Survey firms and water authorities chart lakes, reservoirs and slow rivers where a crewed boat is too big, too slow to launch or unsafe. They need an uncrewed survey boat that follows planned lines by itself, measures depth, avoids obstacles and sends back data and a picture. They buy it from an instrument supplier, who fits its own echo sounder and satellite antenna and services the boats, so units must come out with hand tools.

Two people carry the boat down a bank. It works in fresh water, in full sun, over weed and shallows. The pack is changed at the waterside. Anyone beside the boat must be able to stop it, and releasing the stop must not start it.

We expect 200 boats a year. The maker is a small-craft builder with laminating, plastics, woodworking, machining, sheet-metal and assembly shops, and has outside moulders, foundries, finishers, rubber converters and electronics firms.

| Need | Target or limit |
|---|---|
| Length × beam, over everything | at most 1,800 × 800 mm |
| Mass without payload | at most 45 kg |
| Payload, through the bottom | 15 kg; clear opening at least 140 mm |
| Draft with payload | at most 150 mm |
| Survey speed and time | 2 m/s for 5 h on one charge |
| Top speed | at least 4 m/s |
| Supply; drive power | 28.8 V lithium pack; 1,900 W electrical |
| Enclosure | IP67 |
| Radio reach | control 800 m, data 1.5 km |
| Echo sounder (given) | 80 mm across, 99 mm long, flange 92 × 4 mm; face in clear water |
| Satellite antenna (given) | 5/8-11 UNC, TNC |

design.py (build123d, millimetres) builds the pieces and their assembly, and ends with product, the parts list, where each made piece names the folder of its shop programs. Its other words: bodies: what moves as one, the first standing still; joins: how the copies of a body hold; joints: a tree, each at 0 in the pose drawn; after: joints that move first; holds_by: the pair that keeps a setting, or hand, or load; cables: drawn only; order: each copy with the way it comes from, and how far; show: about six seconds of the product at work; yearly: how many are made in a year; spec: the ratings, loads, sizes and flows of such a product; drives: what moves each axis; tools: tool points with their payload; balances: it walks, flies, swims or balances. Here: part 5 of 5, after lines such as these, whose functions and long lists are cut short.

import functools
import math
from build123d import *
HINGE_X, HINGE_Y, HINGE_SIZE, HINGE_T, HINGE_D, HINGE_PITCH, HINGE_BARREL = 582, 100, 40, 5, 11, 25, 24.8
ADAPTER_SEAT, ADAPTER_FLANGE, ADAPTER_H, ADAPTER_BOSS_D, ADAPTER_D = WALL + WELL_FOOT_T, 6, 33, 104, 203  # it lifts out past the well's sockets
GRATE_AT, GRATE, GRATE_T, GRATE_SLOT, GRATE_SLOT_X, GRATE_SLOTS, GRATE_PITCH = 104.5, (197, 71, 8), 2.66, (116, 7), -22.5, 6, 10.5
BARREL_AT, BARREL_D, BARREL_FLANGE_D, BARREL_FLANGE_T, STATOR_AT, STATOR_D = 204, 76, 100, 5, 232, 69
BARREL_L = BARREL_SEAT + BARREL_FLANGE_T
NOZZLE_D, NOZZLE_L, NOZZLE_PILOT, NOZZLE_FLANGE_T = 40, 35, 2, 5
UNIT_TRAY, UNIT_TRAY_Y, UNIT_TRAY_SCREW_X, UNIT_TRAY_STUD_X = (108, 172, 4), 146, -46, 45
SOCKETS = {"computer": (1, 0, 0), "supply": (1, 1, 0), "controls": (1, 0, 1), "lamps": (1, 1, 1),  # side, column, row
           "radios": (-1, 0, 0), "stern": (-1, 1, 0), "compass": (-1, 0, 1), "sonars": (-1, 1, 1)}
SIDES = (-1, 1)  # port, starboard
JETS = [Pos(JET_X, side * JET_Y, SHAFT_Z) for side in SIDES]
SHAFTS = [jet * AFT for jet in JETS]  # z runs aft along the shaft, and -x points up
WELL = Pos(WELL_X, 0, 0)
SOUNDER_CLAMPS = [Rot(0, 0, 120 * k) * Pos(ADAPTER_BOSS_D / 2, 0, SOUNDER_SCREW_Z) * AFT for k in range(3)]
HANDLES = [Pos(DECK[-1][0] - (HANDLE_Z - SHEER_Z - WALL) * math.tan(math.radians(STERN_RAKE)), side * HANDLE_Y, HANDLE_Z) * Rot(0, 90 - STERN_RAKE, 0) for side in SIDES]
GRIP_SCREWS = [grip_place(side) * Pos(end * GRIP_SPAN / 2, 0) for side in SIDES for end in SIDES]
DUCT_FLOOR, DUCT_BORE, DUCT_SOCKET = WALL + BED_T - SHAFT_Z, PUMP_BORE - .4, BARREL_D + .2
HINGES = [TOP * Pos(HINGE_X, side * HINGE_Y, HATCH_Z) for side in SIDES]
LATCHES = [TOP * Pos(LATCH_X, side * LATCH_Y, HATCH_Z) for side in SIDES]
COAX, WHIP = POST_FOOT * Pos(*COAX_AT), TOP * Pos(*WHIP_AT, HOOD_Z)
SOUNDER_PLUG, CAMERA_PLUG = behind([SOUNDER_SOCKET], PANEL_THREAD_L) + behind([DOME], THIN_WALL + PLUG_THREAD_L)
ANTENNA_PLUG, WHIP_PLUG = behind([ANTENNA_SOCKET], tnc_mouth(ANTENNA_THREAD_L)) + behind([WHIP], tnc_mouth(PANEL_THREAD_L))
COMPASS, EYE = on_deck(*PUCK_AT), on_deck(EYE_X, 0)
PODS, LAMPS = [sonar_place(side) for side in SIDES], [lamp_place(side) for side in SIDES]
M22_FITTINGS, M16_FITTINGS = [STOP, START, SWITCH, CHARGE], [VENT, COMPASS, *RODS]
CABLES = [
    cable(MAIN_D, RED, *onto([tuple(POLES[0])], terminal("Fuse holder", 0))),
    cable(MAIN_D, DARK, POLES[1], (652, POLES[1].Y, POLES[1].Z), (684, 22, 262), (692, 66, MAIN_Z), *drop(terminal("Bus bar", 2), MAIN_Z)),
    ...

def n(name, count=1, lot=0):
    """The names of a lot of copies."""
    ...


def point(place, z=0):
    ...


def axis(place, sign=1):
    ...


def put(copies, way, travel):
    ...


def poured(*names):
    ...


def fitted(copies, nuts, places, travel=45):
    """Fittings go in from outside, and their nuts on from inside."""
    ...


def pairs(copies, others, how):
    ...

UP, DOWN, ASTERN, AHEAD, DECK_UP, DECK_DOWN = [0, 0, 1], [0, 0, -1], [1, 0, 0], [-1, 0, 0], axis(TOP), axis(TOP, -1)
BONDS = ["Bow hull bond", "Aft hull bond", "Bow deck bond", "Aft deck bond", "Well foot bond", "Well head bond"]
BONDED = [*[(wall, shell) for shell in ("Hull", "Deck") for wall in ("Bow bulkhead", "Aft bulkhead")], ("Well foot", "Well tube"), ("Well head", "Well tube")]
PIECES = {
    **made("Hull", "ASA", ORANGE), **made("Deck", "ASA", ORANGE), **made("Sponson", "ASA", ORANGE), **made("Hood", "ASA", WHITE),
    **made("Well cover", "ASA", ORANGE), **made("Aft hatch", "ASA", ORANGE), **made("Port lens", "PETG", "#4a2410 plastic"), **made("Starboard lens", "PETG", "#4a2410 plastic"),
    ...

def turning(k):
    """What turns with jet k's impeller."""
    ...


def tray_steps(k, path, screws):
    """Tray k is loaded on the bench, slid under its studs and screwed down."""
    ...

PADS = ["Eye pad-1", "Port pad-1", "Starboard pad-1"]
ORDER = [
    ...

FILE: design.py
    {"group": "deck", "steps": [
        {"put": ["Deck-1"]}, put(["Hood coaming-1", "Hatch coaming-1", "Hinge bar-1"], DECK_UP, 20), put(n("Hood insert", 10) + n("Hinge insert", 4), DECK_UP, 12),
        put(["Hood seal-1", "Hatch seal-1"], DECK_UP, 10), put(n("Rod plate", 2), DECK_DOWN, 12),
        *[put([pad], axis(place, -1), 15) for pad, place in zip(PADS, (EYE, *GRIP_SCREWS[::2]))],
        *fitted(["Stop button-1", "Start button-1", "Main switch-1", "Charge socket-1"], n("Deck nut M22", 4), M22_FITTINGS),
        *[put(n(name, 1, k), axis(pod), 60) for k, pod in enumerate(PODS) for name in ("Sonar pod", "Obstacle sonar")],
        *fitted(["Vent-1", "Compass-1", *n("Rod socket", 2)], n("Deck nut M16", 4), M16_FITTINGS),
        *fitted(["Tow eye-1"], ["Eye washer-1"], [EYE]), put(["Eye nut-1"], axis(EYE, -1), 25),
        *[step for k, lens in enumerate(("Port lens-1", "Starboard lens-1")) for step in (
            *fitted(n("Bow lamp", 1, k), n("Lamp nut", 1, k), [LAMPS[k]], 20), put([lens], axis(LAMPS[k]), 20), put(n("Side grip", 1, k) + n("Grip cap", 2, k), axis(GRIP_SCREWS[2 * k]), 20),
            put(n("Grip screw", 2, k), axis(GRIP_SCREWS[2 * k]), 30), *[put(n(name, 2, k), axis(GRIP_SCREWS[2 * k], -1), 15) for name in ("Grip washer", "Grip nut")])],
        put(n("Handle plate", 2, 1), axis(HANDLES[0]), 15), put(n("Stern handle", 2), axis(HANDLES[0]), 15), put(n("Handle plate", 2), axis(HANDLES[0], -1), 15), put(n("Handle screw", 4), axis(HANDLES[0], -1), 20),
        {"group": "hatch", "steps": [
            {"put": ["Aft hatch-1"]}, put(["Hatch stiffener-1"], DECK_DOWN, 20), put(n("Fixed leaf", 2) + n("Moving leaf", 2), DECK_UP, 15), put(n("Hatch screw", 4), DECK_UP, 20), put(n("Hatch nut", 4), DECK_DOWN, 20),
            put(n("Latch body", 2) + n("Latch spindle", 2), DECK_UP, 30), put(n("Latch nut", 2), DECK_DOWN, 25)]},
        put(["@hatch"], DECK_UP, 40), put(n("Hinge screw", 4), DECK_UP, 20),
        *[put(n(name, 2), DECK_DOWN, 12) for name in ("Latch cam", "Cam washer", "Cam screw")]]},
    put(["@deck"], UP, 200), {"put": ["Fender-1"], "in_place": "wound"},  # pushed over the flange from the coil; its butt joint at the stern isn't drawn
    poured(*BONDS[2:4]),  # these beads are laid on the bulkheads just before the deck comes down
    put(["Well head-1"], UP, 30), poured(*BONDS[4:]), put(n("Well insert", 6, 1), UP, 12), put(["Well seal-1"], UP, 10),
    {"group": "sounder", "steps": [{"put": ["Sounder adapter-1"]}, put(["Echo sounder-1"], UP, 40), *[put(n("Sounder set screw", 1, k), axis(p), 15) for k, p in enumerate(SOUNDER_CLAMPS)]]},
    {"put": ["@sounder"], "path": [[0, 0, 30], [7, 3, 0], [0, 0, 350]]}, *[put(n(name, 6), UP, 370) for name in ("Adapter washer", "Adapter screw")],
    put(["Sounder plug-1"], axis(SOUNDER_PLUG), 30), put(["Antenna plug-1"], axis(ANTENNA_PLUG), 30),
    {"put": ["Fuse holder-1"], "path": [[0, 0, 20], [-30, 0, 0], [0, 0, 170]]}, put(n("Unit nut", 2, 9), UP, 190),

    *[step for k, side in enumerate(SIDES) for step in tray_steps(k, [[-125, 0, 0], [0, -side * UNIT_TRAY_Y, 0], [0, 0, 190]], n("Unit tray screw", 1, k))],
    {"group": "electronics", "steps": [
        {"put": ["Electronics box-1"]}, put(n("Standoff", 8), DOWN, 12), put(["Power board-1", "Autopilot board-1"], UP, 70), put(n("Board screw", 8), UP, 70),
        put([f"Box socket {name}-1" for name in SOCKETS], AHEAD, 15), put(n("Socket nut", 8), ASTERN, 15),
        {"group": "sled", "steps": [{"put": ["Box sled-1"]}, put(n("Mount stud", 4), DOWN, 10), put(n("Rubber mount", 4), UP, 10)]},
        put(["@sled"], DOWN, 15), put(n("Box pillar", 4), UP, 75), put(["Box lid-1"], UP, 10), put(n("Lid screw", 4), UP, 12)]},
    {"put": ["@electronics"], "path": [[175, 0, 0], [0, 0, 40], [39.5, 0, 0], [0, 0, 160]]}, put(n("Sled screw", 2), UP, 190),
    {"put": [f"Box plug {name}-1" for name in SOCKETS], "path": [[70, 0, 0], [0, 0, 170]]},  # the harness lies ready, and is plugged in
    put(["Battery-1"], UP, 360), {"put": n("Battery strap", 2), "in_place": "threaded"}, put(["Battery plug-1"], UP, 150),
    {"group": "hood", "steps": [
        {"put": ["Hood-1"]}, put(["Dome seal-1"], DECK_UP, 10), put(["Dome-1"], DECK_UP, 10), put(["Dome ring-1"], DECK_UP, 60),
        {"group": "camera", "steps": [{"put": ["Camera plate-1"]}, put(["Camera-1"], DECK_UP, 10), put(n("Camera screw", 2), DECK_DOWN, 12)]},
        put(["@camera"], DECK_DOWN, 140), put(n("Dome screw", 4), DECK_DOWN, 20), put(["Whip base-1", "Whip-1"], DECK_UP, 25), put(["Whip nut-1"], DECK_DOWN, 25),
        put(["Camera plug-1", "Whip plug-1"], DECK_DOWN, 20)]},
    put(["@hood"], DECK_UP, 120), put(n("Hood ferrule", 10) + n("Hood screw", 10), DECK_UP, 20),
    {"group": "cover", "steps": [
        {"put": ["Well cover-1"]}, {"group": "post", "steps": [{"put": ["Post foot-1"]}, put(["Post-1"], UP, 10), put(["Post screw-1"], DOWN, 25)]},
        put(["@post"], UP, 10), put(["Post plate-1"], DOWN, 30), put(n("Foot screw", 4), UP, 30), put(n("Foot nut", 4), DOWN, 25),
        *fitted(["Coax socket-1"], ["Coax nut-1"], [COAX], 20), put(["Antenna base-1", "Antenna radome-1"], UP, 25)]},
    put(["@cover"], UP, 60), *[put(n(name, 6), UP, 15) for name in ("Cover washer", "Cover screw")],
    *[put([f"{name}-{k}" for name in ("Rod ferrule", "Rod antenna", "Rod cap")], DECK_UP, 20) for k in (1, 2)],
]

# Shells are bonded with methacrylate. Wedges, cooling plates, the hatch's stiffener and the fittings and screws that pierce hull or deck are bedded in polyurethane sealant,
# and each screw without a lock nut has a threadlocker that plastics bear, but those of hood, well cover and sounder, which are opened in the field; neither is drawn
JOINS = [
    *pairs(["Deck-1", "Fender-1", "Bow float-1", "Well foot-1", "Fore shelf-1", *n("Leak probe", 2), *n("Sponson", 2), *n("Stringer", 2),
            *n("Side float", 4), *n("Shelf", 2), *n("Cooling plate", 2), *n("Duct bed", 2), *n("Transom wedge", 2), *n("Motor saddle", 2)], ["Hull-1"], "glue"),
    *pairs(["Fender-1", "Well head-1", "Hood coaming-1", "Hatch coaming-1", "Hinge bar-1", "Port lens-1", "Starboard lens-1", *n("Rod plate", 2), *n("Sonar pod", 2), *PADS], ["Deck-1"], "glue"),
    ["Post plate-1", "Well cover-1", "glue"], ["Hatch stiffener-1", "Aft hatch-1", "glue"], ["Bulkhead arch-1", "Aft bulkhead-1", "glue"], *pairs(n("Hood ferrule", 10), ["Hood-1"], "glue"),
    *[[f"{bond}-1", f"{name}-1", "glue"] for bond, names in zip(BONDS, BONDED) for name in names],
    *pairs(n("Shelf stud", 18), n("Unit tray", 3), "press"), *pairs(n("Shelf stud", 2, 9) + n("Unit tray stud", 4), ["Shelf-1"], "press"),
    *pairs(n("Unit tray stud", 2, 2), ["Shelf-2"], "press"), *pairs(n("Unit tray nut", 4), n("Shelf", 2), "press"),
    *pairs(n("Shelf nut", 2) + n("Keyhole stud", 2), ["Fore shelf-1"], "press"), *pairs(n("Mount stud", 4), ["Box sled-1"], "press"),
    *[join for name in ("Transom gasket", "Duct bed", "Intake shoe") for join in pairs(n(name, 2), n("Intake duct", 2), "glue")],
    *pairs(["Hood seal-1", "Hatch seal-1", "Well seal-1", "Battery pad-1"], ["Hood coaming-1", "Hatch coaming-1", "Well head-1", "Battery tray-1"], "glue"),
    *pairs(n("Well insert", 12), ["Well foot-1", "Well head-1"], "press"), *pairs(n("Hood insert", 10), ["Hood coaming-1"], "press"), *pairs(n("Hinge insert", 4), ["Hinge bar-1"], "press"),
    *pairs(n("Stringer insert", 4), n("Stringer", 2), "press"), *pairs(n("Standoff", 8), ["Electronics box-1"], "press"),
    *[join for name, count in (("Base insert", 8), ("Head insert", 8), ("Flange insert", 8), ("Tap insert", 2)) for join in pairs(n(name, count), n("Intake duct", 2), "press")],
    *[join for lot in (0, 1) for join in pairs(n("Lip seal", 2, lot), n("Bearing carrier", 2), "press")],
    *pairs(n("Tail bush", 2), n("Stator", 2), "press"), *pairs(n("Battery strap", 2), ["Battery-1"], "tie"),  # a strap is drawn tight by its buckle
    ["Battery plug-1", "Battery-1", "press"],  # its sprung contacts hold it, and a hand pulls it
    *pairs(n("Rod antenna", 2), n("Rod ferrule", 2), "glue"), *pairs(n("Rod cap", 2), n("Rod antenna", 2), "glue"),
]

JET_NAMES, LATCH_NAMES = ("port impeller", "starboard impeller"), ("port latch", "starboard latch")

product = {
    "name": "Uncrewed survey boat",
    "yearly": 200,
    "pieces": PIECES,
    "bodies": {"hull": ["Hull-1"], **{name: turning(k) for k, name in enumerate(JET_NAMES)},
               "aft hatch": ["Aft hatch-1", "Hatch stiffener-1", *n("Moving leaf", 2), *n("Hatch screw", 4), *n("Hatch nut", 4), *n("Latch body", 2), *n("Latch nut", 2)],
               **{name: [f"{piece}-{k + 1}" for piece in ("Latch spindle", "Latch cam", "Cam washer", "Cam screw")] for k, name in enumerate(LATCH_NAMES)}},
    "joins": JOINS,
    "joints": [
        *[{"name": name, "type": "hinge", "on": "hull", "moves": name, "at": point(shaft), "axis": AHEAD} for name, shaft in zip(JET_NAMES, SHAFTS)],
        {"name": "aft hatch", "type": "hinge", "on": "hull", "moves": "aft hatch", "at": point(HINGES[0], HINGE_D / 2), "axis": [0, 1, 0], "range": [0, 100],
         "after": {name: 90 for name in LATCH_NAMES}, "holds_by": ["Fixed leaf-1", "Moving leaf-1"]},
        *[{"name": name, "type": "hinge", "on": "aft hatch", "moves": name, "at": point(latch), "axis": axis(latch, side), "range": [0, 90], "holds_by": [f"Latch body-{k + 1}", f"Latch spindle-{k + 1}"]}
          for k, (name, latch, side) in enumerate(zip(LATCH_NAMES, LATCHES, SIDES))]],
    "drives": [{"joint": name, "by": [f"Motor stator-{k + 1}", f"Motor rotor-{k + 1}"], "rated": 1.1, "peak": 1.4, "speed": 7500 * 6} for k, name in enumerate(JET_NAMES)],
    "tools": [{"on": "Sounder adapter-1", "at": point(WELL, ADAPTER_H), "payload_kg": 15}],
    "balances": True,  # it floats
    "cables": CABLES,
    "order": ORDER,
    "show": [{"move": {name: 90 for name in LATCH_NAMES}, "seconds": .5}, {"move": {"aft hatch": 100}, "seconds": 1},
             {"move": dict(zip(JET_NAMES, (1080, 1080))), "seconds": 1.5, "steady": True},  # ahead
             {"move": dict(zip(JET_NAMES, (1800, 1260))), "seconds": 1, "steady": True},  # turning to starboard, with both jets ahead
             {"move": dict(zip(JET_NAMES, (1620, 1080))), "seconds": .7, "steady": True},  # slowly backwards, which clears the grates
             {"move": {"aft hatch": 0}, "seconds": 1}, {"move": {name: 0 for name in LATCH_NAMES}, "seconds": .5}],
    "spec": {"size": [1600, 700, None], "grams": 33000, "volts": 28.8, "watts": 1900, "ip": 67,
             "mates": [["Post-1", "5/8-11"]],
             "flows": [{"of": "water", "bar": .6, "in": point(jet * Pos(GRATE_AT + 20, 15), DUCT_FLOOR + 3), "out": point(shaft * Pos(0, NOZZLE_D / 4), BARREL_AT + BARREL_L + NOZZLE_L - 1), "bore": 5} for jet, shaft in zip(JETS, SHAFTS)]},  # 5: what passes the finger ring freely
}
